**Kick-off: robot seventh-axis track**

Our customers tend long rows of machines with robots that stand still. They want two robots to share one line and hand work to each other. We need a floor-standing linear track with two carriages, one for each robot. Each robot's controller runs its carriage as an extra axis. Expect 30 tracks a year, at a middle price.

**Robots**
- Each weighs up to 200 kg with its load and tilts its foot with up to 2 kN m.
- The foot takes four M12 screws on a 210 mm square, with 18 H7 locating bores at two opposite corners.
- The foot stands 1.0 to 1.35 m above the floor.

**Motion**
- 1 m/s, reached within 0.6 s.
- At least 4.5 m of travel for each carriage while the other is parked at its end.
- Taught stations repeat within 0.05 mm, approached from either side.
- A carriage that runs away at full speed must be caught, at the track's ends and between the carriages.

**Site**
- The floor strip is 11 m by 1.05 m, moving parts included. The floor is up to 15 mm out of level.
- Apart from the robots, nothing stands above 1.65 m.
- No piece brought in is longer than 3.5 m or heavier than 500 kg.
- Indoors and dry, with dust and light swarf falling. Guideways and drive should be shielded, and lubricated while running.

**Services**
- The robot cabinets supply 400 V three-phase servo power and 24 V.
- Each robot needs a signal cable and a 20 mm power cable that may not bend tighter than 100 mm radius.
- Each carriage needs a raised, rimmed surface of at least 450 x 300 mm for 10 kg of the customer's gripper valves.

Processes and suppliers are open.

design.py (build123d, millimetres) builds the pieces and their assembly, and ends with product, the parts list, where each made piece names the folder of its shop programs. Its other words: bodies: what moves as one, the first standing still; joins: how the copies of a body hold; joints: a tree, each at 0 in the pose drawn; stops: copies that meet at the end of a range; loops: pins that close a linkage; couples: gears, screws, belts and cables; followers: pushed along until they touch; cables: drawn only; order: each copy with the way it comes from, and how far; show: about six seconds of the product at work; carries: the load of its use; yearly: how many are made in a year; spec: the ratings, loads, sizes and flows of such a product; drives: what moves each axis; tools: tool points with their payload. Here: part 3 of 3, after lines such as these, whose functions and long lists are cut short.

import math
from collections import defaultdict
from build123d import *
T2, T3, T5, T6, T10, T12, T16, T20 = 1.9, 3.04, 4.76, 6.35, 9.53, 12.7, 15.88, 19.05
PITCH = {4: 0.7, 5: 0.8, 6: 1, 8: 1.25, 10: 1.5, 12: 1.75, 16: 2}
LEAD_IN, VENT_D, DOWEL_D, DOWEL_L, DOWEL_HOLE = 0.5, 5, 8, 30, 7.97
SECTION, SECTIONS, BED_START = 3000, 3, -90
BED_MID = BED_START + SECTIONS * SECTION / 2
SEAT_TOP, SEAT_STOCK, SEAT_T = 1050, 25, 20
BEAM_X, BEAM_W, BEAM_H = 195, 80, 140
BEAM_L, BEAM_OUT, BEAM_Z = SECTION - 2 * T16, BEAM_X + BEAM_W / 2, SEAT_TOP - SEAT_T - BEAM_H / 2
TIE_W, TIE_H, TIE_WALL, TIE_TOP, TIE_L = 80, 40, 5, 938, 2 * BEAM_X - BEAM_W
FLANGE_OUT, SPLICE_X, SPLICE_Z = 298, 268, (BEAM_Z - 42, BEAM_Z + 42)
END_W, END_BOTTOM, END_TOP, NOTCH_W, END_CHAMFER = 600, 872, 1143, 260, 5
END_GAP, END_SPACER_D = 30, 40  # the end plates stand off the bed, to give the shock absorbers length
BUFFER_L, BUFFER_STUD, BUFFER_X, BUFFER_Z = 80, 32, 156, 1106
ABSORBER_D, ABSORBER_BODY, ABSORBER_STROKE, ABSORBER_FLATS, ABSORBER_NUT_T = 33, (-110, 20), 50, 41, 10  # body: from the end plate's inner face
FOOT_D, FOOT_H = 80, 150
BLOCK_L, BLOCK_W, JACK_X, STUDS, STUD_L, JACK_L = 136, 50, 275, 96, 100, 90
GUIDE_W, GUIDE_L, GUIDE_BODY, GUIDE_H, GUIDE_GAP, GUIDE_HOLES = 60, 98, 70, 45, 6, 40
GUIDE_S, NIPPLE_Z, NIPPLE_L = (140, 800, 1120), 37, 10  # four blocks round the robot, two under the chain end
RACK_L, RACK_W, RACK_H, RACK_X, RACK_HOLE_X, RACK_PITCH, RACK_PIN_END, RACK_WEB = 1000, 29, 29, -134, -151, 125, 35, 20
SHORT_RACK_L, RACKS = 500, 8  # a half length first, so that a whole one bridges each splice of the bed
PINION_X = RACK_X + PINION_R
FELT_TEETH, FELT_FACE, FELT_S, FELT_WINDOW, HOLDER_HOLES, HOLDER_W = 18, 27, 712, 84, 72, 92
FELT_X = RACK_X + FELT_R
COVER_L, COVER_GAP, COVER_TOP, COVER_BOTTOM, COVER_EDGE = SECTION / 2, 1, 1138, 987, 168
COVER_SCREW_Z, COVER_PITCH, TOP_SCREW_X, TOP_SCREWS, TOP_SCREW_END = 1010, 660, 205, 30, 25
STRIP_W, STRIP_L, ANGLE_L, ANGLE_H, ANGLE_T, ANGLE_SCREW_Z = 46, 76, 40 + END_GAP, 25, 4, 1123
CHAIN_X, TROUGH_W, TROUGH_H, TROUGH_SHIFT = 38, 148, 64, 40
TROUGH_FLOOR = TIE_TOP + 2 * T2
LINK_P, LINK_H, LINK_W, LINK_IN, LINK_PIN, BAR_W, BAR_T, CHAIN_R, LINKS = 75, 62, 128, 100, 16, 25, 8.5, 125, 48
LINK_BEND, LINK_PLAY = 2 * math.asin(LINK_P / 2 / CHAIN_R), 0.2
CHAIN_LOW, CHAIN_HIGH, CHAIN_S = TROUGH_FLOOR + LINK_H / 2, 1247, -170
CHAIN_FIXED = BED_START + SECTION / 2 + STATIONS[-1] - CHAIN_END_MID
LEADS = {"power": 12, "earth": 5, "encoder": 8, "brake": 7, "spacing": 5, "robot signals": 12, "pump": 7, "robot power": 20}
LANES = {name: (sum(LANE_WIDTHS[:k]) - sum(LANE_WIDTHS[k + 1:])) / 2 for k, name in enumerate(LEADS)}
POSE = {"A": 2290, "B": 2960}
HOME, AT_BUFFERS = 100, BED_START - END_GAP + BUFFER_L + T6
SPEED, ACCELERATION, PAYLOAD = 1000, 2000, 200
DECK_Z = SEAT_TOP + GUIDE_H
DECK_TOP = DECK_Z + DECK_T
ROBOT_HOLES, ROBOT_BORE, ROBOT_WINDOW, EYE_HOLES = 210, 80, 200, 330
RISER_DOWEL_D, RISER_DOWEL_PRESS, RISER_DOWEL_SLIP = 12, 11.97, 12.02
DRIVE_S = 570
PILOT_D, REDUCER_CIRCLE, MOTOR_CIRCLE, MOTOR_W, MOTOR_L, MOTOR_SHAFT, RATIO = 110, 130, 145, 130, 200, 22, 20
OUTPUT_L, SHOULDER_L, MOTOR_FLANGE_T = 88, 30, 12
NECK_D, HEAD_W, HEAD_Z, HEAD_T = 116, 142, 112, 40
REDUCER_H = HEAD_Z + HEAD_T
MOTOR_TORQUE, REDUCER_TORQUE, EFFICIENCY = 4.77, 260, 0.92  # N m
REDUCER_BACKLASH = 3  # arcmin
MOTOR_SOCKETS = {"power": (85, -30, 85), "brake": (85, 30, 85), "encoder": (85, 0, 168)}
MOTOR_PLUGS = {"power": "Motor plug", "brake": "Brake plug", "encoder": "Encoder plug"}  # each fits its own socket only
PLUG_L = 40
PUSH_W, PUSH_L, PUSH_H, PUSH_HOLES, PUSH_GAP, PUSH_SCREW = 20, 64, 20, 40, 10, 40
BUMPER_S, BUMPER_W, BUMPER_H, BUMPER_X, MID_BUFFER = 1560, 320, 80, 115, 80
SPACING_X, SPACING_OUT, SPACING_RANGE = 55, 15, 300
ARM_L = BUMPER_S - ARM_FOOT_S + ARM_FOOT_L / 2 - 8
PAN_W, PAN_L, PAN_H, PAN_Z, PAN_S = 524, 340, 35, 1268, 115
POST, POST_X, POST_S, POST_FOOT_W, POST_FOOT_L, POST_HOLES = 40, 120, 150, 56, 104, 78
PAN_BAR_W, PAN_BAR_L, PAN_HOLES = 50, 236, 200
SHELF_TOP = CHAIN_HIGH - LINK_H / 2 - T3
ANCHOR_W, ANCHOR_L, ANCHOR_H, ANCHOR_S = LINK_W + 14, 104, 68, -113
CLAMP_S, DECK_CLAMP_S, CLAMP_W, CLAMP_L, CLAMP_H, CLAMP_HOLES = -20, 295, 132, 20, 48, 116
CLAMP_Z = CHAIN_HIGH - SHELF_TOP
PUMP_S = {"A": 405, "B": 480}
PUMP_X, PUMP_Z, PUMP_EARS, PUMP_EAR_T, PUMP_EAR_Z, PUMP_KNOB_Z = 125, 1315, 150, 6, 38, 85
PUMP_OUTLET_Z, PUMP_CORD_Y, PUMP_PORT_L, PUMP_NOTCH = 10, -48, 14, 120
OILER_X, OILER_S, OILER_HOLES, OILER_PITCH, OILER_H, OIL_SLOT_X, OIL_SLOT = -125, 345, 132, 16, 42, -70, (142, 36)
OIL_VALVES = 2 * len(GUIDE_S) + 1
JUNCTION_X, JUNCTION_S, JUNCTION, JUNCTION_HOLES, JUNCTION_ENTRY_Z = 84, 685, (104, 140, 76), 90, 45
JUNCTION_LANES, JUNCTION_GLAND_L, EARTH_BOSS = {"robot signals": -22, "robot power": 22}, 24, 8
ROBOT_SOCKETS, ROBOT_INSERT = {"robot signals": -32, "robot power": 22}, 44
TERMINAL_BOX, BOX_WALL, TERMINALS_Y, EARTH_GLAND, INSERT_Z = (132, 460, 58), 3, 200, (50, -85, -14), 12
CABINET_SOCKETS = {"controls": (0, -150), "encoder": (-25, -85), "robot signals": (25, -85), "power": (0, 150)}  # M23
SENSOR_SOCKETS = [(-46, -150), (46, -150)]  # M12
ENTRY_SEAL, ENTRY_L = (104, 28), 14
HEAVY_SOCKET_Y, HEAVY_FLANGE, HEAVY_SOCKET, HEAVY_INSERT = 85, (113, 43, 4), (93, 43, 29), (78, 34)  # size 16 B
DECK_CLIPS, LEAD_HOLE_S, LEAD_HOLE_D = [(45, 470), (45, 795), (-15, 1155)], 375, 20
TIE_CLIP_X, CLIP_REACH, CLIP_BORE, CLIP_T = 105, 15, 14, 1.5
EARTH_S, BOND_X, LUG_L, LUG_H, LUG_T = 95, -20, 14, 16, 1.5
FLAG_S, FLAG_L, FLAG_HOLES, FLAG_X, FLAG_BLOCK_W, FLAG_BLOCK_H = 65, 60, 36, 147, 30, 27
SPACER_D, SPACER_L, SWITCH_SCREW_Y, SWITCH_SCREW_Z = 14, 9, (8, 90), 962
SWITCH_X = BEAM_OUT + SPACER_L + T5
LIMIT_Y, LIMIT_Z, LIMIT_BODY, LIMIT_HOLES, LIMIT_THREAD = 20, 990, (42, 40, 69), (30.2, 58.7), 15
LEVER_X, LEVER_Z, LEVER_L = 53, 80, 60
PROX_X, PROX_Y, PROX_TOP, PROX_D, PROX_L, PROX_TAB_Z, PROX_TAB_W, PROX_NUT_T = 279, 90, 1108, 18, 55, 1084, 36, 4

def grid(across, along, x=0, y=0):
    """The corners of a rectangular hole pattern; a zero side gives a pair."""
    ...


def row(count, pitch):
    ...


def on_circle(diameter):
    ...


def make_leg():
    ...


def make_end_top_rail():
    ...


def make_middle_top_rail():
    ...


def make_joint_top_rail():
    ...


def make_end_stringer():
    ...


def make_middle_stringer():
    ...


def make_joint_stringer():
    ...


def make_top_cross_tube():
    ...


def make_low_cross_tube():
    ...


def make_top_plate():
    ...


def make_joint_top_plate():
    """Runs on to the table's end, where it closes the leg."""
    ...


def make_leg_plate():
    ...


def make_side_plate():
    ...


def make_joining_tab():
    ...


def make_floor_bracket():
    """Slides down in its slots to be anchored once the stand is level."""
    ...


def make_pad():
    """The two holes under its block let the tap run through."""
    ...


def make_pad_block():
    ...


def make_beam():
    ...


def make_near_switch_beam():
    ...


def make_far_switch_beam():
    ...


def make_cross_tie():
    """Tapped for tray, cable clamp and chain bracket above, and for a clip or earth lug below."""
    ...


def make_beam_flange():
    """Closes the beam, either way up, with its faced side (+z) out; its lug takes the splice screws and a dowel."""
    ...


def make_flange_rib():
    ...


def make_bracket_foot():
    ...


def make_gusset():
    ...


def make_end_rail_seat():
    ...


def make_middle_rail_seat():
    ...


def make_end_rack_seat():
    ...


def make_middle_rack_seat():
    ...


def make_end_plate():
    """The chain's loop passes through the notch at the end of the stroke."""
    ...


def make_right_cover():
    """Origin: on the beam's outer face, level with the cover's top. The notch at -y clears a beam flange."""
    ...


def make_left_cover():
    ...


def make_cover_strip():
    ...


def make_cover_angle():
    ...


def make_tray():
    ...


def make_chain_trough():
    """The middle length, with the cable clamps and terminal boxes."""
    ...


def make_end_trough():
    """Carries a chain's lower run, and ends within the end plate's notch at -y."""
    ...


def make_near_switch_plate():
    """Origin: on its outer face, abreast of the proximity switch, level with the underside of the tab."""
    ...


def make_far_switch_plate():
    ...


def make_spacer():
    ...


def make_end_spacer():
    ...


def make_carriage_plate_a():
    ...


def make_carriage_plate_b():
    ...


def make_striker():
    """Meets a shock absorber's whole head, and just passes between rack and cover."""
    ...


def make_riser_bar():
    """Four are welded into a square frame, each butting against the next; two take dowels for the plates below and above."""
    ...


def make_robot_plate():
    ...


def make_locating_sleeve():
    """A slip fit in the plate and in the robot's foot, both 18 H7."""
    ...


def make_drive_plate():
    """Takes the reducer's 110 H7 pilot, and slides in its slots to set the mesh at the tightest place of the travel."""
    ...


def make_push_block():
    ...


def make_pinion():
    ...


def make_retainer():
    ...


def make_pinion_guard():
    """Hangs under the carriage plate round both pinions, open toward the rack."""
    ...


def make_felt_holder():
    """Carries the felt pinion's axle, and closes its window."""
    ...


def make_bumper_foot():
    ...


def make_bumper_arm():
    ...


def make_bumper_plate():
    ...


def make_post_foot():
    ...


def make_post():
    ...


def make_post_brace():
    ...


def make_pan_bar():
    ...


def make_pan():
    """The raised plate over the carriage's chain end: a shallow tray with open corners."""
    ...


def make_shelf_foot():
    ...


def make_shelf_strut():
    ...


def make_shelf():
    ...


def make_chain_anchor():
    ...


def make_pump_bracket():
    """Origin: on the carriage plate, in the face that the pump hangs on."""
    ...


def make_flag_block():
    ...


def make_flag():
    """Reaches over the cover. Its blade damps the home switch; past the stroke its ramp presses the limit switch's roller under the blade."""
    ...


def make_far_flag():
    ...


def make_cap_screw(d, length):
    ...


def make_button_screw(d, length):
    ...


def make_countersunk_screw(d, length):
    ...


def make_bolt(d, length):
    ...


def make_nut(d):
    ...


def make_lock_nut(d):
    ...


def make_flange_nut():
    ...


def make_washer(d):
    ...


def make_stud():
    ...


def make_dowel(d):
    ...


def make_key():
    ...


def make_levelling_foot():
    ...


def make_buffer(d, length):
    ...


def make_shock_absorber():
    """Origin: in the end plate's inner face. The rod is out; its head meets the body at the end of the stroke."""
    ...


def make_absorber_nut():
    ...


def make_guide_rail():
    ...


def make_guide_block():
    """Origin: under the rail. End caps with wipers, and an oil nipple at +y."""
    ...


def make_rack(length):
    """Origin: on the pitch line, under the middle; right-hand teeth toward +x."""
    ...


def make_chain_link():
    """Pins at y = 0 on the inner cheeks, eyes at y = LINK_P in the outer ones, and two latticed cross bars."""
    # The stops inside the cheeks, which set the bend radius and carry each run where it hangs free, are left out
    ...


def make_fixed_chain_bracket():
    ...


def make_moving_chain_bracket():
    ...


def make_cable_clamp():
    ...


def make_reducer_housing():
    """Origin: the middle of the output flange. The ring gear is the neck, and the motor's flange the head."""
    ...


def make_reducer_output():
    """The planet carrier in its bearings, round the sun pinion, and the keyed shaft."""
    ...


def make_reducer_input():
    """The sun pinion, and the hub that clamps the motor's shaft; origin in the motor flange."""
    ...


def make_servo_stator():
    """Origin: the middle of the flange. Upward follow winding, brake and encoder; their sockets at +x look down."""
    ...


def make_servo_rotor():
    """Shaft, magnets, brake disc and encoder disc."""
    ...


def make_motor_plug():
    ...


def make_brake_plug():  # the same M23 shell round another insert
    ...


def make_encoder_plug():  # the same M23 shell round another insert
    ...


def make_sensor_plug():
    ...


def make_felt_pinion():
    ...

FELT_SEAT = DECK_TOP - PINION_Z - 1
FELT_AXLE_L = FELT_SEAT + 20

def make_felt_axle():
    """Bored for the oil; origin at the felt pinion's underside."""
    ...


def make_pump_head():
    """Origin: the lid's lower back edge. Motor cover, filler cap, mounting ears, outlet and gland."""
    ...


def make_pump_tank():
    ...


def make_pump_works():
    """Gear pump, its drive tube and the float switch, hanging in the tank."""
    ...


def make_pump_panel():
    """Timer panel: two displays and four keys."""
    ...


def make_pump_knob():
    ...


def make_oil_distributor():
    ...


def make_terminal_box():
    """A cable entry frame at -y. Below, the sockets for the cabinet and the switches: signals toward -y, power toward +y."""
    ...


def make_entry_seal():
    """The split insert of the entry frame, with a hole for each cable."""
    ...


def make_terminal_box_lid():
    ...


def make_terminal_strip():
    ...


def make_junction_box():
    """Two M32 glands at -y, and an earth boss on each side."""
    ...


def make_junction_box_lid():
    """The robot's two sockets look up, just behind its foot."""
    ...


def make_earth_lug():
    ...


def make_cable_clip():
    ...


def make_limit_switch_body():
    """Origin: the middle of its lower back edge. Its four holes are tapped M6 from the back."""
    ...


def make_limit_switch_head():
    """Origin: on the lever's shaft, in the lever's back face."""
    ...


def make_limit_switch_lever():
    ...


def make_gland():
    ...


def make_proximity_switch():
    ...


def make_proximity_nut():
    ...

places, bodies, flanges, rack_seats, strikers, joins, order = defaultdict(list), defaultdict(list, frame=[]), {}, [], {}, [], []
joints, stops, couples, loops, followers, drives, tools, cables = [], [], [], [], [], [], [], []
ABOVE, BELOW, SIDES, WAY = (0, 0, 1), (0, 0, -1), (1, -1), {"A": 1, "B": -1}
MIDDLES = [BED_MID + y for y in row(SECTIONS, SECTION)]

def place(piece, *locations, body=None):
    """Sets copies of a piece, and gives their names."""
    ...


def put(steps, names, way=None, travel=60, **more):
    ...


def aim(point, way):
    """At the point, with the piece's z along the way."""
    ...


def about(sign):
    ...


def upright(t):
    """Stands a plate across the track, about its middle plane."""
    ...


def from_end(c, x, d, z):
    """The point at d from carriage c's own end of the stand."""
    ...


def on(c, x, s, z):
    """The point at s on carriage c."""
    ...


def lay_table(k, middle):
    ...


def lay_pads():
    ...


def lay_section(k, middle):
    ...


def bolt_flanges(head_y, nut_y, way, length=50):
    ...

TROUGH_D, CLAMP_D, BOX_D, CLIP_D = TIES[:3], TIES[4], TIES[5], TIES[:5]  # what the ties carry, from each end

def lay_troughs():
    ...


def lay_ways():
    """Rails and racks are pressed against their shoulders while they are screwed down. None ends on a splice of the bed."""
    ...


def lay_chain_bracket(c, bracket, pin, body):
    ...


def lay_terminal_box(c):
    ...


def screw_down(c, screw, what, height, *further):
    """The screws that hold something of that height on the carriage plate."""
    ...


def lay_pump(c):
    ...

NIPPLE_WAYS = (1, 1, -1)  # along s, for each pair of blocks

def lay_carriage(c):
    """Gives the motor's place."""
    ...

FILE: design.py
def chain_shape(d):
    """With a carriage's outer end at d: how far each free link has turned from the lower run, and the pins as (d, z).

    The lower run lies flat, the loop bends as far as the links allow, and the upper run is evenly cambered.
    """
    def shape(flat, camber):
        turns = [max(min((k + 0.5 - flat) * LINK_BEND, math.pi - camber * (LINKS - k)), 0) for k in range(LINKS)]
        pins = [complex(CHAIN_FIXED, CHAIN_LOW)]
        for turn in turns:
            pins.append(pins[-1] + LINK_P * complex(-math.cos(turn), math.sin(turn)))
        return turns, pins

    end, step = complex(d + CHAIN_S, CHAIN_HIGH), 1e-7
    flat, camber = (LINKS * LINK_P - math.pi * CHAIN_R + CHAIN_FIXED - end.real) / (2 * LINK_P), 0
    for _ in range(12):
        here = shape(flat, camber)[1][-1]
        a, b, miss = (shape(flat + step, camber)[1][-1] - here) / step, (shape(flat, camber + step)[1][-1] - here) / step, end - here
        flat, camber = flat + (miss / b).imag / (a / b).imag, camber + (miss / a).imag / (b / a).imag
    turns, pins = shape(flat, camber)
    return [math.degrees(turn) for turn in turns], [(p.real, p.imag) for p in pins]


def chain_bends(d):
    turns = chain_shape(d)[0]
    return [b - a for a, b in zip([0, *turns], turns)]


def lay_chain(c):
    """Gives each link's body and place, from the fixed end on."""
    way, car = WAY[c], f"carriage {c}"
    turns, pins = chain_shape(POSE[c])
    carriers = ["frame", *(f"chain {c}{k + 1}" for k in range(LINKS)), car]
    spots = [Pos(from_end(c, CHAIN_X, *pin)) * about(way) * Rot(180 - turn, 0, 0)
             for pin, turn in zip([(CHAIN_FIXED + LINK_P, CHAIN_LOW), *pins], [0, *turns, 180])]
    put(order, place("Chain anchor", Pos(on(c, CHAIN_X, ANCHOR_S, SHELF_TOP)) * about(way), body=car), ABOVE)
    lay_chain_bracket(c, "Moving chain bracket", pins[-1], car)
    # The chain comes snapped together; it is laid in whole, and its bars are opened for the cables
    for at, body in zip(spots[1:-1], carriers[1:-1]):
        put(order, place("Chain link", at, body=body), in_place="opened")
    for before, body, pin, bend in zip(carriers, carriers[1:], pins, chain_bends(POSE[c])):
        joints.append({"name": body, "type": "hinge", "on": before, "moves": body, "at": from_end(c, CHAIN_X, *pin), "axis": [-way, 0, 0],
                       "range": [round(-bend, 4), round(math.degrees(LINK_BEND) - bend + 0.1, 1)], "limp": True})
    loops.append({"between": carriers[-2:], "at": from_end(c, CHAIN_X, *pins[-1]), "axis": [1, 0, 0]})
    put(order, place("Pan", Pos(on(c, 0, PAN_S, PAN_Z)), body=car), ABOVE)
    put(order, place("Screw M5x10", *(Pos(on(c, x, s, PAN_Z + T2)) for x, s in grid(2 * POST_X, PAN_HOLES, 0, PAN_S)), body=car), ABOVE)
    return list(zip(carriers, spots))


def lay_end(c):
    way, inward, outward = WAY[c], (0, WAY[c], 0), (0, -WAY[c], 0)
    face, back, bed = (from_end(c, 0, d, 0)[1] for d in (BED_START - END_GAP - T16, BED_START - END_GAP, BED_START))
    put(order, place("End spacer", *(aim((side * SPLICE_X, bed, z), outward) for side in SIDES for z in SPLICE_Z)), outward)
    put(order, place("End plate", Pos(0, (face + back) / 2, END_BOTTOM) * upright(T16)), outward)
    bolt_flanges(face, bed + way * T16, way, 80)
    absorbers = put(order, place("Shock absorber", *(aim((side * BUFFER_X, back, BUFFER_Z), inward) for side in SIDES)), outward, 120)
    stops.append({"joint": f"carriage {c}", "at": way * (AT_BUFFERS - POSE[c]), "between": [strikers[c][0], absorbers[0]]})
    for y, off in ((face, outward), (back, inward)):
        put(order, place("Absorber nut", *(aim((side * BUFFER_X, y, BUFFER_Z), off) for side in SIDES)), off, 120)
    angles = [Pos(side * TOP_SCREW_X, back, COVER_TOP - T2) * about(way) * Rot(-90, 0, 0) for side in SIDES]
    put(order, place("Cover angle", *angles), inward)
    screws = [aim((side * TOP_SCREW_X + x, back + way * ANGLE_T, ANGLE_SCREW_Z), inward) for side in SIDES for x in row(2, TOP_SCREWS)]
    put(order, place("Screw M5x10", *screws), inward)


def lay_covers():
    """Each cover carries the strip that the next one is screwed to."""
    def top_screws(x, y):
        return place("Screw M4x6", *(Pos(x + dx, y, COVER_TOP) for dx in row(2, TOP_SCREWS)))

    for side in SIDES:
        for n, y in enumerate(row(2 * SECTIONS, COVER_L), 1):
            x, middle, reach, out = side * TOP_SCREW_X, BED_MID + y, COVER_L / 2 - TOP_SCREW_END, (side, 0, 0)
            cover = place("Right cover" if n % 2 == (side > 0) else "Left cover", Pos(side * BEAM_OUT, middle, COVER_TOP) * about(side))
            last, steps, name = n == 2 * SECTIONS, [], f"cover {n} {'right' if side > 0 else 'left'}"
            if not last:
                put(steps, cover)
                put(steps, place("Cover strip", Pos(x, middle + COVER_L / 2, COVER_TOP - T2 - T5)), BELOW, 160)
                put(steps, top_screws(x, middle + reach), ABOVE)
                order.append({"group": name, "steps": steps})
            put(order, cover if last else [f"@{name}"], path=[[0, 0, 30], [side * 200, 0, 0]])
            screws = [aim((side * (BEAM_OUT + T2), middle + dy, COVER_SCREW_Z), out) for dy in row(3, COVER_PITCH)]
            put(order, place("Screw M5x10", *screws), out, 20)
            put(order, top_screws(x, middle - reach) + (top_screws(x, middle + reach) if last else []), ABOVE, 15)


GLAND_X = SWITCH_X + LIMIT_BODY[0] / 2 + 3
LIMIT_SCREWS = grid(*LIMIT_HOLES, y=LIMIT_BODY[2] / 2)


def lay_switches(c):
    out, car, lever = (1, 0, 0), f"carriage {c}", f"limit lever {c}"
    put(order, place("Flag block", Pos(on(c, FLAG_X, FLAG_S, DECK_TOP)), body=car), ABOVE, 40)
    flag = put(order, place("Flag" if c == "A" else "Far flag", Pos(on(c, FLAG_X, FLAG_S, DECK_TOP + FLAG_BLOCK_H)), body=car), ABOVE, 40)
    screw_down(c, "Screw M6x40", "flag", FLAG_BLOCK_H + T5)
    steps = []
    put(steps, place("Near switch plate" if c == "A" else "Far switch plate", Pos(from_end(c, SWITCH_X, PROX_Y, PROX_TAB_Z))))
    body = Pos(from_end(c, SWITCH_X, LIMIT_Y, LIMIT_Z))
    pivot = body * Pos(LEVER_X, 0, LEVER_Z)
    arm = place("Limit switch lever", pivot, body=lever)
    put(steps, place("Limit switch body", body) + place("Limit switch head", pivot) + arm, out)
    put(steps, place("Screw M6x12", *(body * aim((-T5, y, z), (-1, 0, 0)) for y, z in LIMIT_SCREWS)), (-1, 0, 0))
    put(steps, place("Gland", aim(from_end(c, GLAND_X, LIMIT_Y, LIMIT_Z), BELOW)), BELOW)
    sensor, spot = [], Pos(from_end(c, PROX_X, PROX_Y, 0))
    put(sensor, place("Proximity switch", spot * Pos(0, 0, PROX_TOP)))
    put(sensor, place("Proximity nut", spot * Pos(0, 0, PROX_TAB_Z - PROX_NUT_T)), BELOW)
    order.append({"group": f"home switch {c}", "steps": sensor})
    put(steps, [f"@home switch {c}"], BELOW)
    put(steps, place("Proximity nut", spot * Pos(0, 0, PROX_TAB_Z + T5)), ABOVE)
    order.append({"group": f"switches {c}", "steps": steps})
    put(order, place("Spacer", *(aim(from_end(c, BEAM_OUT, d, SWITCH_SCREW_Z), out) for d in SWITCH_SCREW_Y)), out)
    put(order, [f"@switches {c}"], path=[[3, 0, 0], [0, 0, 200]])
    put(order, place("Screw M6x20", *(aim(from_end(c, SWITCH_X, d, SWITCH_SCREW_Z), out) for d in SWITCH_SCREW_Y)), out, 30)
    joints.append({"name": lever, "type": "hinge", "on": "frame", "moves": lever, "at": tuple(pivot.position),
                   "axis": [WAY[c], 0, 0], "range": [0, 70]})
    followers.append({"joint": lever, "between": arm + flag, "toward": -1})


def lay_cables(c, motor, links):
    way, car = WAY[c], f"carriage {c}"
    inward, outward = (0, way, 0), (0, -way, 0)

    def run(d, points, finish="black rubber"):
        cables.append({"d": d, "finish": finish, "through": points})

    def riding(x, s, z, *heading):
        return [car, on(c, x, s, z), *heading]

    def fixed(x, d, z, *heading):
        return ["frame", from_end(c, x, d, z), *heading]

    def in_box(x, y, z, *heading):
        return fixed(CHAIN_X + x, BOX_D + y, TROUGH_FLOOR + z, *heading)

    def through_clips(clips, dx=0, dz=0):
        return [riding(x + CLIP_REACH + dx, s + ds, low + dz, inward) for x, s in clips for ds in (-10, 10)]

    # In the terminal box the screened cables keep their jackets up to their own sockets; the others end on the strip.
    sockets = {**CABINET_SOCKETS, "brake": CABINET_SOCKETS["power"], "robot power": (LANES["robot power"] - 8, HEAVY_SOCKET_Y)}
    heads = {name: [in_box(LANES[name], TERMINALS_Y - 20, CLAMP_Z, outward)] for name in LEADS}
    for name in LEADS.keys() & sockets.keys():
        x, y = sockets[name]
        heads[name] = [in_box(x, y, INSERT_Z + 2), in_box(LANES[name], y - 90, CLAMP_Z, outward)]

    pump_s, cord_s, low = PUMP_S[c], PUMP_S[c] + way * PUMP_CORD_Y, SEAT_TOP + NIPPLE_Z
    lanes = {name: CHAIN_X + x for name, x in LANES.items()}
    tails = {name: [riding(x, DECK_CLAMP_S + s, DECK_TOP + CLAMP_Z, inward) for s in row(2, CLAMP_L + 10)] for name, x in lanes.items()}
    for name, (x, y, z) in MOTOR_SOCKETS.items():
        tails[name] += [riding(lanes[name], DRIVE_S + way * y - 90, DECK_TOP + 50, inward),
                        *([car, tuple((motor * Pos(x, y, level)).position), ABOVE] for level in (-HEAD_T, z - PLUG_L))]
    for name, reach in (("robot power", HEAVY_INSERT[0] / 2), ("robot signals", 10)):
        z, wall = DECK_TOP + JUNCTION_ENTRY_Z, JUNCTION_S - JUNCTION[1] / 2
        tails[name] += [*(riding(JUNCTION_X + JUNCTION_LANES[name], s, z, inward) for s in (wall - JUNCTION_GLAND_L - 10, wall + 5)),
                        riding(JUNCTION_X + ROBOT_SOCKETS[name], JUNCTION_S - reach, z, inward)]
    tails["spacing"] += [*(riding(lanes["spacing"], LEAD_HOLE_S, z, BELOW) for z in (DECK_TOP, DECK_Z)),
                         riding(lanes["spacing"] + 6, LEAD_HOLE_S + 26, DECK_Z - 22, inward), *through_clips(DECK_CLIPS, dz=-3.5),
                         *(riding(way * (BUMPER_X - CLIP_REACH), BUMPER_S - ARM_L / 2 + s, DECK_TOP + T12 - CLIP_BORE / 2 - 1, inward)
                           for s in (-10, 10)),
                         riding(way * SPACING_X, BUMPER_S + T12 + SPACING_OUT - PROX_L, DECK_TOP + BUMPER_H / 2, inward)]
    tails["earth"] = [riding(lanes["earth"], EARTH_S + LUG_L, z, BELOW) for z in (SHELF_TOP - 30, DECK_TOP + LUG_H)]
    tails["pump"] = [riding(lanes["pump"], cord_s - 50, CHAIN_HIGH, inward), riding(PUMP_X - 50, cord_s, PUMP_Z - 25, ABOVE),
                     riding(PUMP_X - PUMP_PORT_L, cord_s, PUMP_Z + PUMP_OUTLET_Z, (1, 0, 0))]
    for name, d in LEADS.items():
        chain = [[body, tuple((at * Pos(way * LANES[name], LINK_P / 2, 0)).position), tuple(at.y_axis.direction)] for body, at in links]
        run(d, [*heads[name], in_box(LANES[name], -TERMINAL_BOX[1] / 2 - 2 * ENTRY_L, CLAMP_Z, outward),
                fixed(lanes[name], CLAMP_D - CLAMP_L, TROUGH_FLOOR + CLAMP_Z, outward),
                *chain, riding(lanes[name], CLAMP_S + CLAMP_L, CHAIN_HIGH, inward), *tails[name]])
    run(LEADS["earth"], [riding(BOND_X, JUNCTION_S + LUG_L, DECK_TOP + LUG_H, ABOVE),
                         riding(JUNCTION_X - JUNCTION[0] / 2 - EARTH_BOSS - LUG_H, JUNCTION_S + LUG_L, DECK_TOP + JUNCTION_ENTRY_Z, (1, 0, 0))])
    x, d, z = EARTH_GLAND
    run(LEADS["earth"], [*(fixed(CHAIN_X + way * x, BOX_D + d, level, BELOW) for level in (TROUGH_FLOOR + z, TIE_TOP - TIE_H - LUG_H)),
                         fixed((CHAIN_X + way * x + TIE_CLIP_X) / 2, BOX_D + (d - LUG_L) / 2, TIE_TOP - TIE_H - 42),
                         fixed(TIE_CLIP_X, BOX_D - LUG_L, TIE_TOP - TIE_H - LUG_H, ABOVE)])

    under, lane_x = TIE_TOP - TIE_H - CLIP_BORE / 2 - 1, TIE_CLIP_X + CLIP_REACH
    plug_z = -8 - PLUG_L

    def to_box(d, lane, socket):
        return [fixed(BEAM_OUT - 15, d, under - 8, (-1, 0, 0)), fixed(lane + 45, d, under - 8, (-1, 0, 0)),
                *(fixed(lane, clip + dy, under, inward) for clip in CLIP_D for dy in (-45, 45)),
                in_box(socket[0], socket[1] - 45, plug_z - 45, inward), in_box(*socket, plug_z, ABOVE)]

    run(7, [fixed(GLAND_X, LIMIT_Y, LIMIT_Z + 12, BELOW), fixed(GLAND_X, LIMIT_Y, under + 40, BELOW),
            *to_box(LIMIT_Y, lane_x - 3, SENSOR_SOCKETS[0])])
    coil = [fixed(SWITCH_X + 15 - 0.5 * k, PROX_Y + 28 + 74 * math.cos(turn), PROX_TAB_Z - 39 + 60 * math.sin(turn))
            for k in range(1, 21) for turn in [k * math.pi / 4]]
    run(4, [fixed(PROX_X, PROX_Y, PROX_TOP - PROX_L, BELOW), fixed(PROX_X - 4, PROX_Y + 20, 985), fixed(PROX_X - 8, PROX_Y + 75, 956),
            fixed(PROX_X - 12, PROX_Y + 140, 992), fixed(PROX_X - 14, PROX_Y + 122, 1046), *coil,
            fixed(SWITCH_X + 5, LIMIT_Y + 23, LIMIT_Z - 10), fixed(SWITCH_X + 5, LIMIT_Y + 11, under + 35, BELOW),
            *to_box(LIMIT_Y + 11, lane_x + 3.5, SENSOR_SOCKETS[1])])

    # Oil: 6 mm nylon tube from the pump to the distributor, 4 mm from its metering valves to the blocks and the felt pinion
    oil, top, inlet, left = "white plastic", DECK_TOP + OILER_H, OILER_S + OILER_HOLES / 2 + 18, (-1, 0, 0)
    run(6, [riding(PUMP_X - PUMP_PORT_L, pump_s, PUMP_Z + PUMP_OUTLET_Z, left), riding(CHAIN_X, inlet + 20, PUMP_Z - 40),
            riding(OILER_X + 32, inlet + 32, DECK_TOP + 10, left), riding(OILER_X, inlet, DECK_TOP + 10, outward)], oil)
    *valves, last = [OILER_S + s for s in row(OIL_VALVES, OILER_PITCH)]
    run(4, [riding(OILER_X, last, top, ABOVE), *(riding(PINION_X - HEAD_W / 2, s, top + 26, inward) for s in (last + 36, FELT_S - 60)),
            riding(FELT_X, FELT_S, DECK_TOP - FELT_SEAT + FELT_AXLE_L, BELOW)], oil)
    feeds = [(s, toward, side) for s, toward in zip(GUIDE_S, NIPPLE_WAYS) for side in SIDES]
    for valve, offset_x, (s, toward, side) in zip(valves, row(len(valves), -4.5), feeds):
        drop, nipple, sense = OIL_SLOT_X + offset_x, s + toward * (GUIDE_L / 2 + NIPPLE_L), 1 if s > OILER_S else -1
        under_deck = through_clips(DECK_CLIPS[:2], side * (3 + toward), 2 - 2 * toward) if sense > 0 else []
        if toward == sense:
            under_deck.append(riding(side * (BEAM_X - 40), nipple + 40, low, (side, 0, 0)))
        run(4, [riding(OILER_X, valve, top, ABOVE), riding((OILER_X + drop) / 2, valve, top + 24, (1, 0, 0)), riding(drop, valve, top, BELOW),
                riding(drop, valve, low + 18, BELOW), riding(drop, valve + 18 * sense, low, (0, way * sense, 0)), *under_deck,
                riding(side * BEAM_X, nipple, low, (0, -way * toward, 0))], oil)


def travelled(t, distance):
    """How far a move has come after t seconds, at the rated speed and acceleration."""
    ramp, run = SPEED / ACCELERATION, abs(distance) / SPEED
    gone = sum(sign * ACCELERATION / 2 * max(t - start, 0) ** 2 for sign, start in ((1, 0), (-1, ramp), (-1, run), (1, run + ramp)))
    return math.copysign(gone, distance)


def work_cycle(seconds=7, tick=0.05):
    moves = {c: [(0, HOME - POSE[c]), (start, distance)] for c, start, distance in (("A", 2.8, 3700), ("B", 4.5, 1400))}
    show = []
    for n in range(1, round(seconds / tick) + 1):
        move = {}
        for c, legs in moves.items():
            gone = sum(travelled(n * tick - start, distance) for start, distance in legs)
            move[f"carriage {c}"] = round(WAY[c] * gone, 2)
            for k, (now, drawn) in enumerate(zip(chain_bends(POSE[c] + gone), chain_bends(POSE[c])), 1):
                move[f"chain {c}{k}"] = round(now - drawn, 4)
        show.append({"move": move, "seconds": tick, "steady": True})
    return show


for number, section_middle in enumerate(MIDDLES):
    lay_table(number, section_middle)
lay_pads()
for number, section_middle in enumerate(MIDDLES):
    lay_section(number, section_middle)
lay_troughs()
lay_ways()
for half in WAY:
    lay_terminal_box(half)
    lay_chain_bracket(half, "Fixed chain bracket", (CHAIN_FIXED, CHAIN_LOW), "frame")
for half in WAY:
    lay_cables(half, lay_carriage(half), lay_chain(half))
    lay_end(half)
lay_covers()
for half in WAY:
    lay_pump(half)
    lay_switches(half)


def copies(piece, locations):
    return [location * piece for location in locations]


if __name__ == "__main__":
    assembly = Compound(children=[
        *copies(make_leg(), places["Leg"]),  # Leg

        *copies(make_low_cross_tube(), places["Low cross tube"]),  # Low cross tube
        *copies(make_end_stringer(), places["End stringer"]),  # End stringer
        *copies(make_middle_stringer(), places["Middle stringer"]),  # Middle stringer
        *copies(make_joint_stringer(), places["Joint stringer"]),  # Joint stringer
        *copies(make_top_cross_tube(), places["Top cross tube"]),  # Top cross tube
        *copies(make_end_top_rail(), places["End top rail"]),  # End top rail
        *copies(make_middle_top_rail(), places["Middle top rail"]),  # Middle top rail
        *copies(make_joint_top_rail(), places["Joint top rail"]),  # Joint top rail
        *copies(make_top_plate(), places["Top plate"]),  # Top plate
        *copies(make_leg_plate(), places["Leg plate"]),  # Leg plate
        *copies(make_side_plate(), places["Side plate"]),  # Side plate
        *copies(make_joint_top_plate(), places["Joint top plate"]),  # Joint top plate
        *copies(make_joining_tab(), places["Joining tab"]),  # Joining tab
        *copies(make_nut(16), places["Foot nut"]),  # Foot nut
        *copies(make_levelling_foot(), places["Levelling foot"]),  # Levelling foot
        *copies(make_floor_bracket(), places["Floor bracket"]),  # Floor bracket
        *copies(make_cap_screw(8, 16), places["Screw M8x16"]),  # Screw M8x16
        *copies(make_bolt(12, 30), places["Bolt M12x30"]),  # Bolt M12x30
        *copies(make_nut(12), places["Nut M12"]),  # Nut M12
        *copies(make_pad(), places["Pad"]),  # Pad
        *copies(make_pad_block(), places["Pad block"]),  # Pad block
        *copies(make_bolt(16, 35), places["Pad bolt"]),  # Pad bolt
        *copies(make_stud(), places["Stud"]),  # Stud
        *copies(make_cross_tie(), places["Cross tie"]),  # Cross tie
        *copies(make_near_switch_beam(), places["Near switch beam"]),  # Near switch beam
        *copies(make_beam_flange(), places["Beam flange"]),  # Beam flange
        *copies(make_flange_rib(), places["Flange rib"]),  # Flange rib
        *copies(make_bracket_foot(), places["Bracket foot"]),  # Bracket foot
        *copies(make_gusset(), places["Gusset"]),  # Gusset
        *copies(make_beam(), places["Beam"]),  # Beam
        *copies(make_end_rail_seat(), places["End rail seat"]),  # End rail seat
        *copies(make_end_rack_seat(), places["End rack seat"]),  # End rack seat
        *copies(make_nut(16), places["Jack nut"]),  # Jack nut
        *copies(make_bolt(16, JACK_L), places["Jack screw"]),  # Jack screw
        *copies(make_flange_nut(), places["Clamp nut"]),  # Clamp nut
        *copies(make_middle_rail_seat(), places["Middle rail seat"]),  # Middle rail seat
        *copies(make_middle_rack_seat(), places["Middle rack seat"]),  # Middle rack seat
        *copies(make_dowel(DOWEL_D), places["Dowel"]),  # Dowel
        *copies(make_washer(12), places["Black washer M12"]),  # Black washer M12
        *copies(make_cap_screw(12, 50), places["Screw M12x50"]),  # Screw M12x50
        *copies(make_far_switch_beam(), places["Far switch beam"]),  # Far switch beam
        *copies(make_tray(), places["Tray"]),  # Tray
        *copies(make_end_trough(), places["End trough"]),  # End trough
        *copies(make_chain_trough(), places["Chain trough"]),  # Chain trough
        *copies(make_nut(5), places["Nut M5"]),  # Nut M5
        *copies(make_button_screw(5, 10), places["Screw M5x10"]),  # Screw M5x10
        *copies(make_guide_rail(), places["Guide rail"]),  # Guide rail
        *copies(make_cap_screw(8, 25), places["Screw M8x25"]),  # Screw M8x25
        *copies(make_rack(SHORT_RACK_L), places["Short rack"]),  # Short rack
        *copies(make_rack(RACK_L), places["Rack"]),  # Rack
        *copies(make_cap_screw(8, 30), places["Screw M8x30"]),  # Screw M8x30
        *copies(make_terminal_box(), places["Terminal box"]),  # Terminal box
        *copies(make_terminal_strip(), places["Terminal strip"]),  # Terminal strip
        *copies(make_entry_seal(), places["Entry seal"]),  # Entry seal
        *copies(make_washer(5), places["Contact washer"]),  # Contact washer
        *copies(make_button_screw(5, 16), places["Screw M5x16"]),  # Screw M5x16
        *copies(make_terminal_box_lid(), places["Terminal box lid"]),  # Terminal box lid
        *copies(make_sensor_plug(), places["Sensor plug"]),  # Sensor plug
        *copies(make_cable_clip(), places["Cable clip"]),  # Cable clip
        *copies(make_earth_lug(), places["Earth lug"]),  # Earth lug
        *copies(make_guide_block(), places["Guide block"]),  # Guide block
        *copies(make_carriage_plate_a(), places["Carriage plate A"]),  # Carriage plate A
        *copies(make_pinion_guard(), places["Pinion guard"]),  # Pinion guard
        *copies(make_striker(), places["Striker"]),  # Striker
        *copies(make_countersunk_screw(6, 16), places["Striker screw"]),  # Striker screw
        *copies(make_reducer_output(), places["Reducer output"]),  # Reducer output
        *copies(make_reducer_input(), places["Reducer input"]),  # Reducer input
        *copies(make_reducer_housing(), places["Reducer housing"]),  # Reducer housing
        *copies(make_drive_plate(), places["Drive plate"]),  # Drive plate
        *copies(make_cap_screw(8, 35), places["Screw M8x35"]),  # Screw M8x35
        *copies(make_key(), places["Key"]),  # Key
        *copies(make_pinion(), places["Pinion"]),  # Pinion
        *copies(make_retainer(), places["Retainer"]),  # Retainer
        *copies(make_servo_stator(), places["Servo stator"]),  # Servo stator
        *copies(make_servo_rotor(), places["Servo rotor"]),  # Servo rotor
        *copies(make_washer(10), places["Washer M10"]),  # Washer M10
        *copies(make_cap_screw(10, 40), places["Screw M10x40"]),  # Screw M10x40
        *copies(make_push_block(), places["Push block"]),  # Push block
        *copies(make_nut(8), places["Nut M8"]),  # Nut M8
        *copies(make_bolt(8, PUSH_SCREW), places["Push screw"]),  # Push screw
        *copies(make_felt_pinion(), places["Felt pinion"]),  # Felt pinion
        *copies(make_felt_axle(), places["Felt axle"]),  # Felt axle
        *copies(make_felt_holder(), places["Felt holder"]),  # Felt holder
        *copies(make_lock_nut(10), places["Lock nut M10"]),  # Lock nut M10
        *copies(make_cap_screw(6, 20), places["Screw M6x20"]),  # Screw M6x20
        *copies(make_motor_plug(), places["Motor plug"]),  # Motor plug
        *copies(make_brake_plug(), places["Brake plug"]),  # Brake plug
        *copies(make_encoder_plug(), places["Encoder plug"]),  # Encoder plug
        *copies(make_junction_box(), places["Junction box"]),  # Junction box
        *copies(make_bumper_foot(), places["Bumper foot"]),  # Bumper foot
        *copies(make_bumper_arm(), places["Bumper arm"]),  # Bumper arm
        *copies(make_bumper_plate(), places["Bumper plate"]),  # Bumper plate
        *copies(make_proximity_switch(), places["Spacing sensor"]),  # Spacing sensor
        *copies(make_cap_screw(10, 25), places["Screw M10x25"]),  # Screw M10x25
        *copies(make_shelf_foot(), places["Shelf foot"]),  # Shelf foot
        *copies(make_shelf_strut(), places["Shelf strut"]),  # Shelf strut
        *copies(make_shelf(), places["Shelf"]),  # Shelf
        *copies(make_cap_screw(8, 20), places["Screw M8x20"]),  # Screw M8x20
        *copies(make_cable_clamp(), places["Cable clamp"]),  # Cable clamp
        *copies(make_cap_screw(5, 60), places["Screw M5x60"]),  # Screw M5x60
        *copies(make_post_brace(), places["Post brace"]),  # Post brace
        *copies(make_post(), places["Post"]),  # Post
        *copies(make_post_foot(), places["Post foot"]),  # Post foot
        *copies(make_pan_bar(), places["Pan bar"]),  # Pan bar
        *copies(make_junction_box_lid(), places["Junction box lid"]),  # Junction box lid
        *copies(make_riser_bar(), places["Riser bar"]),  # Riser bar
        *copies(make_dowel(RISER_DOWEL_D), places["Riser dowel"]),  # Riser dowel
        *copies(make_robot_plate(), places["Robot plate"]),  # Robot plate
        *copies(make_cap_screw(12, 110), places["Screw M12x110"]),  # Screw M12x110
        *copies(make_locating_sleeve(), places["Locating sleeve"]),  # Locating sleeve
        *copies(make_chain_link(), places["Chain link"]),  # Chain link
        *copies(make_chain_anchor(), places["Chain anchor"]),  # Chain anchor
        *copies(make_fixed_chain_bracket(), places["Fixed chain bracket"]),  # Fixed chain bracket
        *copies(make_moving_chain_bracket(), places["Moving chain bracket"]),  # Moving chain bracket
        *copies(make_washer(6), places["Washer M6"]),  # Washer M6
        *copies(make_pan(), places["Pan"]),  # Pan
        *copies(make_end_spacer(), places["End spacer"]),  # End spacer
        *copies(make_end_plate(), places["End plate"]),  # End plate
        *copies(make_cap_screw(12, 80), places["Screw M12x80"]),  # Screw M12x80
        *copies(make_shock_absorber(), places["Shock absorber"]),  # Shock absorber
        *copies(make_absorber_nut(), places["Absorber nut"]),  # Absorber nut
        *copies(make_cover_angle(), places["Cover angle"]),  # Cover angle
        *copies(make_carriage_plate_b(), places["Carriage plate B"]),  # Carriage plate B
        *copies(make_buffer(MID_BUFFER, MID_BUFFER), places["Middle buffer"]),  # Middle buffer
        *copies(make_right_cover(), places["Right cover"]),  # Right cover
        *copies(make_cover_strip(), places["Cover strip"]),  # Cover strip
        *copies(make_button_screw(4, 6), places["Screw M4x6"]),  # Screw M4x6
        *copies(make_left_cover(), places["Left cover"]),  # Left cover
        *copies(make_pump_bracket(), places["Pump bracket"]),  # Pump bracket
        *copies(make_pump_head(), places["Pump head"]),  # Pump head
        *copies(make_pump_tank(), places["Pump tank"]),  # Pump tank
        *copies(make_pump_works(), places["Pump works"]),  # Pump works
        *copies(make_pump_panel(), places["Pump panel"]),  # Pump panel
        *copies(make_pump_knob(), places["Pump knob"]),  # Pump knob
        *copies(make_lock_nut(6), places["Lock nut M6"]),  # Lock nut M6
        *copies(make_oil_distributor(), places["Oil distributor"]),  # Oil distributor
        *copies(make_cap_screw(5, 30), places["Screw M5x30"]),  # Screw M5x30
        *copies(make_flag_block(), places["Flag block"]),  # Flag block
        *copies(make_flag(), places["Flag"]),  # Flag
        *copies(make_cap_screw(6, 40), places["Screw M6x40"]),  # Screw M6x40
        *copies(make_near_switch_plate(), places["Near switch plate"]),  # Near switch plate
        *copies(make_limit_switch_lever(), places["Limit switch lever"]),  # Limit switch lever
        *copies(make_limit_switch_body(), places["Limit switch body"]),  # Limit switch body
        *copies(make_limit_switch_head(), places["Limit switch head"]),  # Limit switch head
        *copies(make_cap_screw(6, 12), places["Screw M6x12"]),  # Screw M6x12
        *copies(make_gland(), places["Gland"]),  # Gland
        *copies(make_proximity_switch(), places["Proximity switch"]),  # Proximity switch
        *copies(make_proximity_nut(), places["Proximity nut"]),  # Proximity nut
        *copies(make_spacer(), places["Spacer"]),  # Spacer
        *copies(make_far_flag(), places["Far flag"]),  # Far flag
        *copies(make_far_switch_plate(), places["Far switch plate"]),  # Far switch plate
    ])

GREY, BLACK, ZINC = "#b4b7bb paint", "blackened steel", "zinc steel"
S235, S355, DC01 = "mild steel S235", "structural steel S355", "steel DC01"


def made(material, finish, *names, **more):
    return {name: {"folder": name.lower().replace(" ", "_"), "material": material, "finish": finish, **more} for name in names}


def bought(name, material, finish, grams, *threads):
    return {"bought": name, "material": material, "finish": finish, "grams": grams, **({"threads": list(threads)} if threads else {})}


def thread(male, d, start, end, pitch=None):
    return {"male": male, "d": d, "pitch": pitch or PITCH[d], "from": start, "to": end}


SERVO = "AC servo motor 400 V 1.5 kW 3000 rpm 4.77 N m, 130 flange, with thermal protector, 24 V brake and multi-turn absolute encoder"
REDUCER = f"in-line two-stage planetary reducer, frame 115, {RATIO}:1, {REDUCER_TORQUE} N m, backlash {REDUCER_BACKLASH} arcmin"
PUMP = "electric oil lubrication pump 24 V 30 W, 2 l, with timer and level switch"
FELT = "felt lubricating pinion, module 3, 18 teeth, left hand, on its axle"
LIMIT = "roller-lever limit switch 24 V, spring return, IP67"
BOX = "terminal box IP65 with entry frame, 19 terminals, a 32-pole 500 V 16 A socket, four differently keyed M23 and two M12 sockets"
ROBOT_BOX = "junction box IP65 with two EMC glands, earth boss, a 32-pole 500 V 16 A socket and a 17-pole M23 socket"
CHAIN = "cable chain 45 x 100, pitch 75, radius 125"
ALLOY = "aluminium A380"

product = {
    "name": "Robot seventh-axis track, 9 m, with two carriages",
    "yearly": 30,
    "pieces": {  # ground faces, flange faces, threads and earth points are masked and stay bare; a piece has one finish
        **made(S235, GREY, "Leg", "End top rail", "Middle top rail", "Joint top rail", "End stringer", "Middle stringer", "Joint stringer",
               "Top cross tube", "Low cross tube", "Top plate", "Joint top plate", "Side plate", "Joining tab", "Floor bracket",
               "Beam", "Near switch beam", "Far switch beam", "Cross tie", "Flange rib", "Bracket foot", "Gusset",
               "End rail seat", "Middle rail seat", "End rack seat", "Middle rack seat", "Carriage plate A", "Carriage plate B",
               "Riser bar", "Bumper arm", "Bumper plate", "Post foot", "Post", "Post brace", "Shelf strut", "Shelf", "Cover angle"),
        **made(S355, GREY, "Beam flange", "End plate", "Bumper foot", "Pan bar", "Shelf foot", "Pump bracket", "Flag", "Far flag",
               "Striker", "Near switch plate", "Far switch plate", "Cover strip"),
        **made(DC01, GREY, "Right cover", "Left cover", "Tray", "Chain trough", "End trough", "Pan"),
        **made(S235, GREY, "Leg plate", threads=[thread(False, 16, (0, 0, 0), (0, 0, T16))]),
        **made(S235, BLACK, "Pad"),
        **made(S235, BLACK, "Pad block", threads=[thread(False, 12, (0, y, 0), (0, y, T16)) for y in row(2, STUDS)]),
        **made(S235, ZINC, "Robot plate", "Drive plate", "Push block", "Flag block", "Felt holder"),
        **made(DC01, ZINC, "Chain anchor", "Pinion guard"),
        **made("steel C45", BLACK, "Spacer", "End spacer", "Retainer", "Locating sleeve"),
        **made("alloy steel 42CrMo4", BLACK, "Pinion"),
        "Servo stator": bought(SERVO, ALLOY, "aluminium", 6200,
                               *(thread(True, 23, (x, y, z), (x, y, z - 10), 1) for x, y, z in MOTOR_SOCKETS.values())),
        "Servo rotor": bought(SERVO, "steel C45", "steel", 3000),
        "Reducer housing": bought(REDUCER, ALLOY, "aluminium", 6500,
                                  *(thread(False, 8, (x, y, 0), (x, y, 18)) for x, y in on_circle(REDUCER_CIRCLE)),
                                  *(thread(False, 8, (x, y, REDUCER_H), (x, y, REDUCER_H - 18)) for x, y in on_circle(MOTOR_CIRCLE))),
        "Reducer output": bought(REDUCER, "alloy steel 42CrMo4", "steel", 1900, thread(False, 12, (0, 0, -OUTPUT_L), (0, 0, 28 - OUTPUT_L))),
        "Reducer input": bought(REDUCER, "alloy steel 42CrMo4", "steel", 1000),
        "Key": bought("parallel key DIN 6885 A 10x8x45", "steel C45", "steel", 27),
        **{name: bought(f"helical rack, module 3, 29 x 29 x {length}, quality 6, hardened and ground", "steel C45", BLACK, grams)
           for name, length, grams in (("Rack", RACK_L, 5700), ("Short rack", SHORT_RACK_L, 2850))},
        "Guide rail": bought("profile guide rail size 30 x 2240, hardened and ground, 60 HRC", "bearing steel 100Cr6", "steel", 10400),
        "Guide block": bought("linear guide block size 30, sealed, 38 kN", "bearing steel 100Cr6", "steel", 900,
                              *(thread(False, 8, (x, y, GUIDE_H), (x, y, GUIDE_H - 11)) for x, y in grid(GUIDE_HOLES, GUIDE_HOLES))),
        "Felt pinion": bought(FELT, "felt", "white felt", 25),
        "Felt axle": bought(FELT, "steel C45", ZINC, 140, thread(True, 10, (0, 0, FELT_SEAT), (0, 0, FELT_AXLE_L))),
        "Pump head": bought(PUMP, ALLOY, "#f2b91c paint", 2200),
        "Pump tank": bought(PUMP, "PC", "#3a3835 plastic", 370),
        "Pump works": bought(PUMP, ALLOY, "aluminium", 650),
        "Pump panel": bought(PUMP, "PC", "#2c3550 plastic", 12),
        "Pump knob": bought(PUMP, "PA6", "black plastic", 4),
        "Oil distributor": bought("oil distributor with seven metering valves", "brass C360", "brass", 540),
        "Chain link": bought(CHAIN, "PA6-GF30", "black plastic", 190),
        "Fixed chain bracket": bought(f"end bracket with eyes for {CHAIN}", "PA6-GF30", "black plastic", 280),
        "Moving chain bracket": bought(f"end bracket with pins for {CHAIN}", "PA6-GF30", "black plastic", 290),
        "Cable clamp": bought("strain relief clamp for eight cables", "PA6", "grey plastic", 130),
        "Cable clip": bought("P-clip 14", "PA6", "black plastic", 1),
        "Terminal box": bought(BOX, ALLOY, "grey paint", 1700, *(thread(True, 12, (x, y, -8), (x, y, -16), 1) for x, y in SENSOR_SOCKETS)),
        "Terminal box lid": bought(BOX, ALLOY, "grey paint", 490),
        "Terminal strip": bought(BOX, "PA6 V0", "grey plastic", 250),
        "Entry seal": bought(BOX, "TPE", "black rubber", 35),
        "Junction box": bought(ROBOT_BOX, ALLOY, GREY, 520,
                               *(thread(False, 5, *((side * (JUNCTION[0] / 2 + x), 0, JUNCTION_ENTRY_Z) for x in (EARTH_BOSS, -2)))
                                 for side in SIDES)),
        "Junction box lid": bought(ROBOT_BOX, ALLOY, GREY, 380),
        "Contact washer": bought("serrated washer DIN 6798 A 5.3", "spring steel", ZINC, 0.3),
        **{MOTOR_PLUGS[lead]: bought(f"M23 cable plug, {insert}", "zinc", "nickel", 80, thread(False, 23, (0, 0, 0), (0, 0, 11), 1))
           for lead, insert in (("power", "power insert, keyed, 6 poles, 630 V 20 A"), ("brake", "signal insert, key S, 6 poles"),
                                ("encoder", "signal insert, key N, 12 poles, screened"))},
        "Sensor plug": bought("M12 cable plug, A-coded", "PA6", "black plastic", 10, thread(False, 12, (0, 0, 0), (0, 0, 9), 1)),
        "Earth lug": bought("ring terminal M5, 6 mm2", "copper", "tin", 8),
        "Limit switch body": bought(LIMIT, ALLOY, "#cfcab4 paint", 190,
                                    *(thread(False, 6, (0, y, z), (LIMIT_THREAD, y, z)) for y, z in LIMIT_SCREWS),
                                    thread(False, 20, (GLAND_X - SWITCH_X, 0, 0), (GLAND_X - SWITCH_X, 0, 12), 1.5)),
        "Limit switch head": bought(LIMIT, ALLOY, "#46523f paint", 60),
        "Limit switch lever": bought(LIMIT, "stainless steel 304", "stainless steel", 35),
        "Gland": bought("cable gland M20", "PA6", "white plastic", 11, thread(True, 20, (0, 0, 0), (0, 0, -9), 1.5)),
        "Proximity switch": bought("inductive proximity switch M18, 24 V PNP, 8 mm", "brass C360", "nickel", 70,
                                   thread(True, PROX_D, (0, 0, -10), (0, 0, 8 - PROX_L), 1)),
        "Spacing sensor": bought(f"photoelectric sensor M18, 24 V PNP, background suppression at {SPACING_RANGE} mm", "brass C360", "nickel", 70,
                                 thread(True, PROX_D, (0, 0, -10), (0, 0, 8 - PROX_L), 1)),
        "Proximity nut": bought("sensor nut M18x1", "brass C360", "nickel", 8, thread(False, PROX_D, (0, 0, 0), (0, 0, PROX_NUT_T), 1)),
        "Middle buffer": bought(f"cellular polyurethane buffer {MID_BUFFER} x {MID_BUFFER} with M12 stud, 700 J", "TPU", "#d8322e plastic", 320,
                                thread(True, 12, (0, 0, 0), (0, 0, -BUFFER_STUD))),
        "Shock absorber": bought(f"self-compensating hydraulic shock absorber M{ABSORBER_D}x1.5, stroke {ABSORBER_STROKE} mm, 300 J",
                                 "steel C45", BLACK, 600,
                                 thread(True, ABSORBER_D, (0, 0, ABSORBER_BODY[1]), (0, 0, ABSORBER_BODY[0]), 1.5)),
        "Absorber nut": bought(f"lock nut M{ABSORBER_D}x1.5", "steel C45", BLACK, 47,
                               thread(False, ABSORBER_D, (0, 0, 0), (0, 0, ABSORBER_NUT_T), 1.5)),
        "Levelling foot": bought("levelling foot 80, M16, 15 kN", S235, "chrome", 620, thread(True, 16, (0, 0, 44), (0, 0, FOOT_H))),
        "Clamp nut": bought("flange nut DIN 6923 M12", "bolt steel 23MnB4", BLACK, 18, thread(False, 12, (0, 0, 0), (0, 0, 12))),
        **{f"Screw {size}": {"bought": f"ISO7380 {size}", "finish": ZINC} for size in ("M4x6", "M5x10", "M5x16")},
        **{f"Screw {size}": {"bought": f"ISO4762 {size}", "finish": ZINC} for size in ("M5x30", "M5x60", "M6x40", "M8x16", "M8x25")},
        **{f"Screw {size}": {"bought": f"ISO4762 {size}", "finish": BLACK}
           for size in ("M6x12", "M6x20", "M8x20", "M8x30", "M8x35", "M10x25", "M10x40", "M12x50", "M12x80", "M12x110")},
        **{name: {"bought": size, "finish": finish} for name, size, finish in (
            ("Push screw", "ISO4017 M8x40", ZINC), ("Bolt M12x30", "ISO4017 M12x30", ZINC), ("Pad bolt", "ISO4017 M16x35", ZINC),
            ("Jack screw", "ISO4017 M16x90", BLACK), ("Stud", "ROD M12x100", BLACK), ("Dowel", "ISO2338 8x30", "steel"),
            ("Lock nut M6", "ISO7040 M6", BLACK), ("Lock nut M10", "ISO7040 M10", ZINC), ("Striker screw", "ISO10642 M6x16", ZINC),
            ("Riser dowel", "ISO2338 12x30", "steel"), ("Washer M6", "ISO7089 M6", ZINC), ("Nut M5", "ISO4032 M5", ZINC),
            ("Nut M8", "ISO4032 M8", ZINC), ("Nut M12", "ISO4032 M12", BLACK),
            ("Jack nut", "ISO4032 M16", BLACK), ("Foot nut", "ISO4032 M16", ZINC),
            ("Washer M10", "ISO7089 M10", BLACK), ("Black washer M12", "ISO7089 M12", BLACK))},
    },
    "bodies": bodies,
    "joins": joins,  # studs, buffers and the screws of rails, racks, pinions and carriages also get thread lock
    "joints": joints,
    "stops": stops,
    "loops": loops,
    "couples": couples,
    "followers": followers,
    "drives": drives,
    "tools": tools,
    # Each robot's cabinet, with the main switch and the fuses, feeds its carriage by five leads, each to its own socket under the terminal box:
    #   motor socket (M23, 6 poles):
    #     400 V three-phase from the external-axis amplifier (10 A breaker, overload trip): motor, by "power" (4 x 2.5 mm2, screened);
    #       4.5 A rated, and limited to 13.3 A, the reducer's torque
    #     24 V 0.9 A from the amplifier's brake relay, fused 2 A: holding brake, by "brake" (2 x 1 mm2)
    #   encoder socket (M23, 12 poles): 5 V 0.2 A and serial data: encoder and thermal protector, by "encoder" (4 screened pairs)
    #   robot power socket (32 poles): 400 V, up to 10 A a phase, from the robot's six amplifiers, and 24 V 3 A for its brakes,
    #     by "robot power" (25 x 1.5 mm2, screened, for bends of 5 diameters: 18 phases, 4 brake cores, earth, 2 spare)
    #   robot signals socket (M23, 17 poles): 24 V 1 A and the robot's feedback, by "robot signals" (8 screened pairs)
    #   controls socket (M23, 17 poles), over 12 of the strip's 19 terminals:
    #     24 V 1.3 A from an output fused 3 A: oil pump, with its level switch back to an input, by "pump" (4 x 0.75 mm2)
    #     24 V 0.1 A, fused 1 A: limit switch (2 cores, opens the outward overtravel input) and proximity switch (3, home input),
    #       each by an M12 plug; spacing sensor (3, opens the inward overtravel input), by "spacing"
    # Protective earth comes by the leading earth contacts of the motor and robot power sockets, each wired with 2.5 mm2 to 5 bridged
    #   terminals; from these go the box, a lug on the bed, and by "earth" one on the carriage plate, with a lead on to the junction box (6 mm2).
    # Screens end on the sockets' shells. Trays, troughs and boxes are bonded by their screws, on bare metal.
    # The robot's two cables end in the sockets on the junction box, where the robot's own short leads plug in.
    # An overtravel input quick-stops its axis and then blocks that direction; it needs no link between the two cabinets.
    # The stop buttons are on cabinet and pendant: two channels take the amplifier's torque off and drop the brake.
    "cables": cables,
    "order": order,  # on site, the floor brackets are let down and anchored with M12, and the track runs only inside a fenced cell
    "show": work_cycle(),
    "carries": [{"on": [tool["on"]], "newtons": 10 * PAYLOAD} for tool in tools],
    "spec": {"grams": 2_100_000,
             "volts": 400, "watts": 3100, "mates": [[tool["on"], f"holes {ROBOT_HOLES}"] for tool in tools]},
}
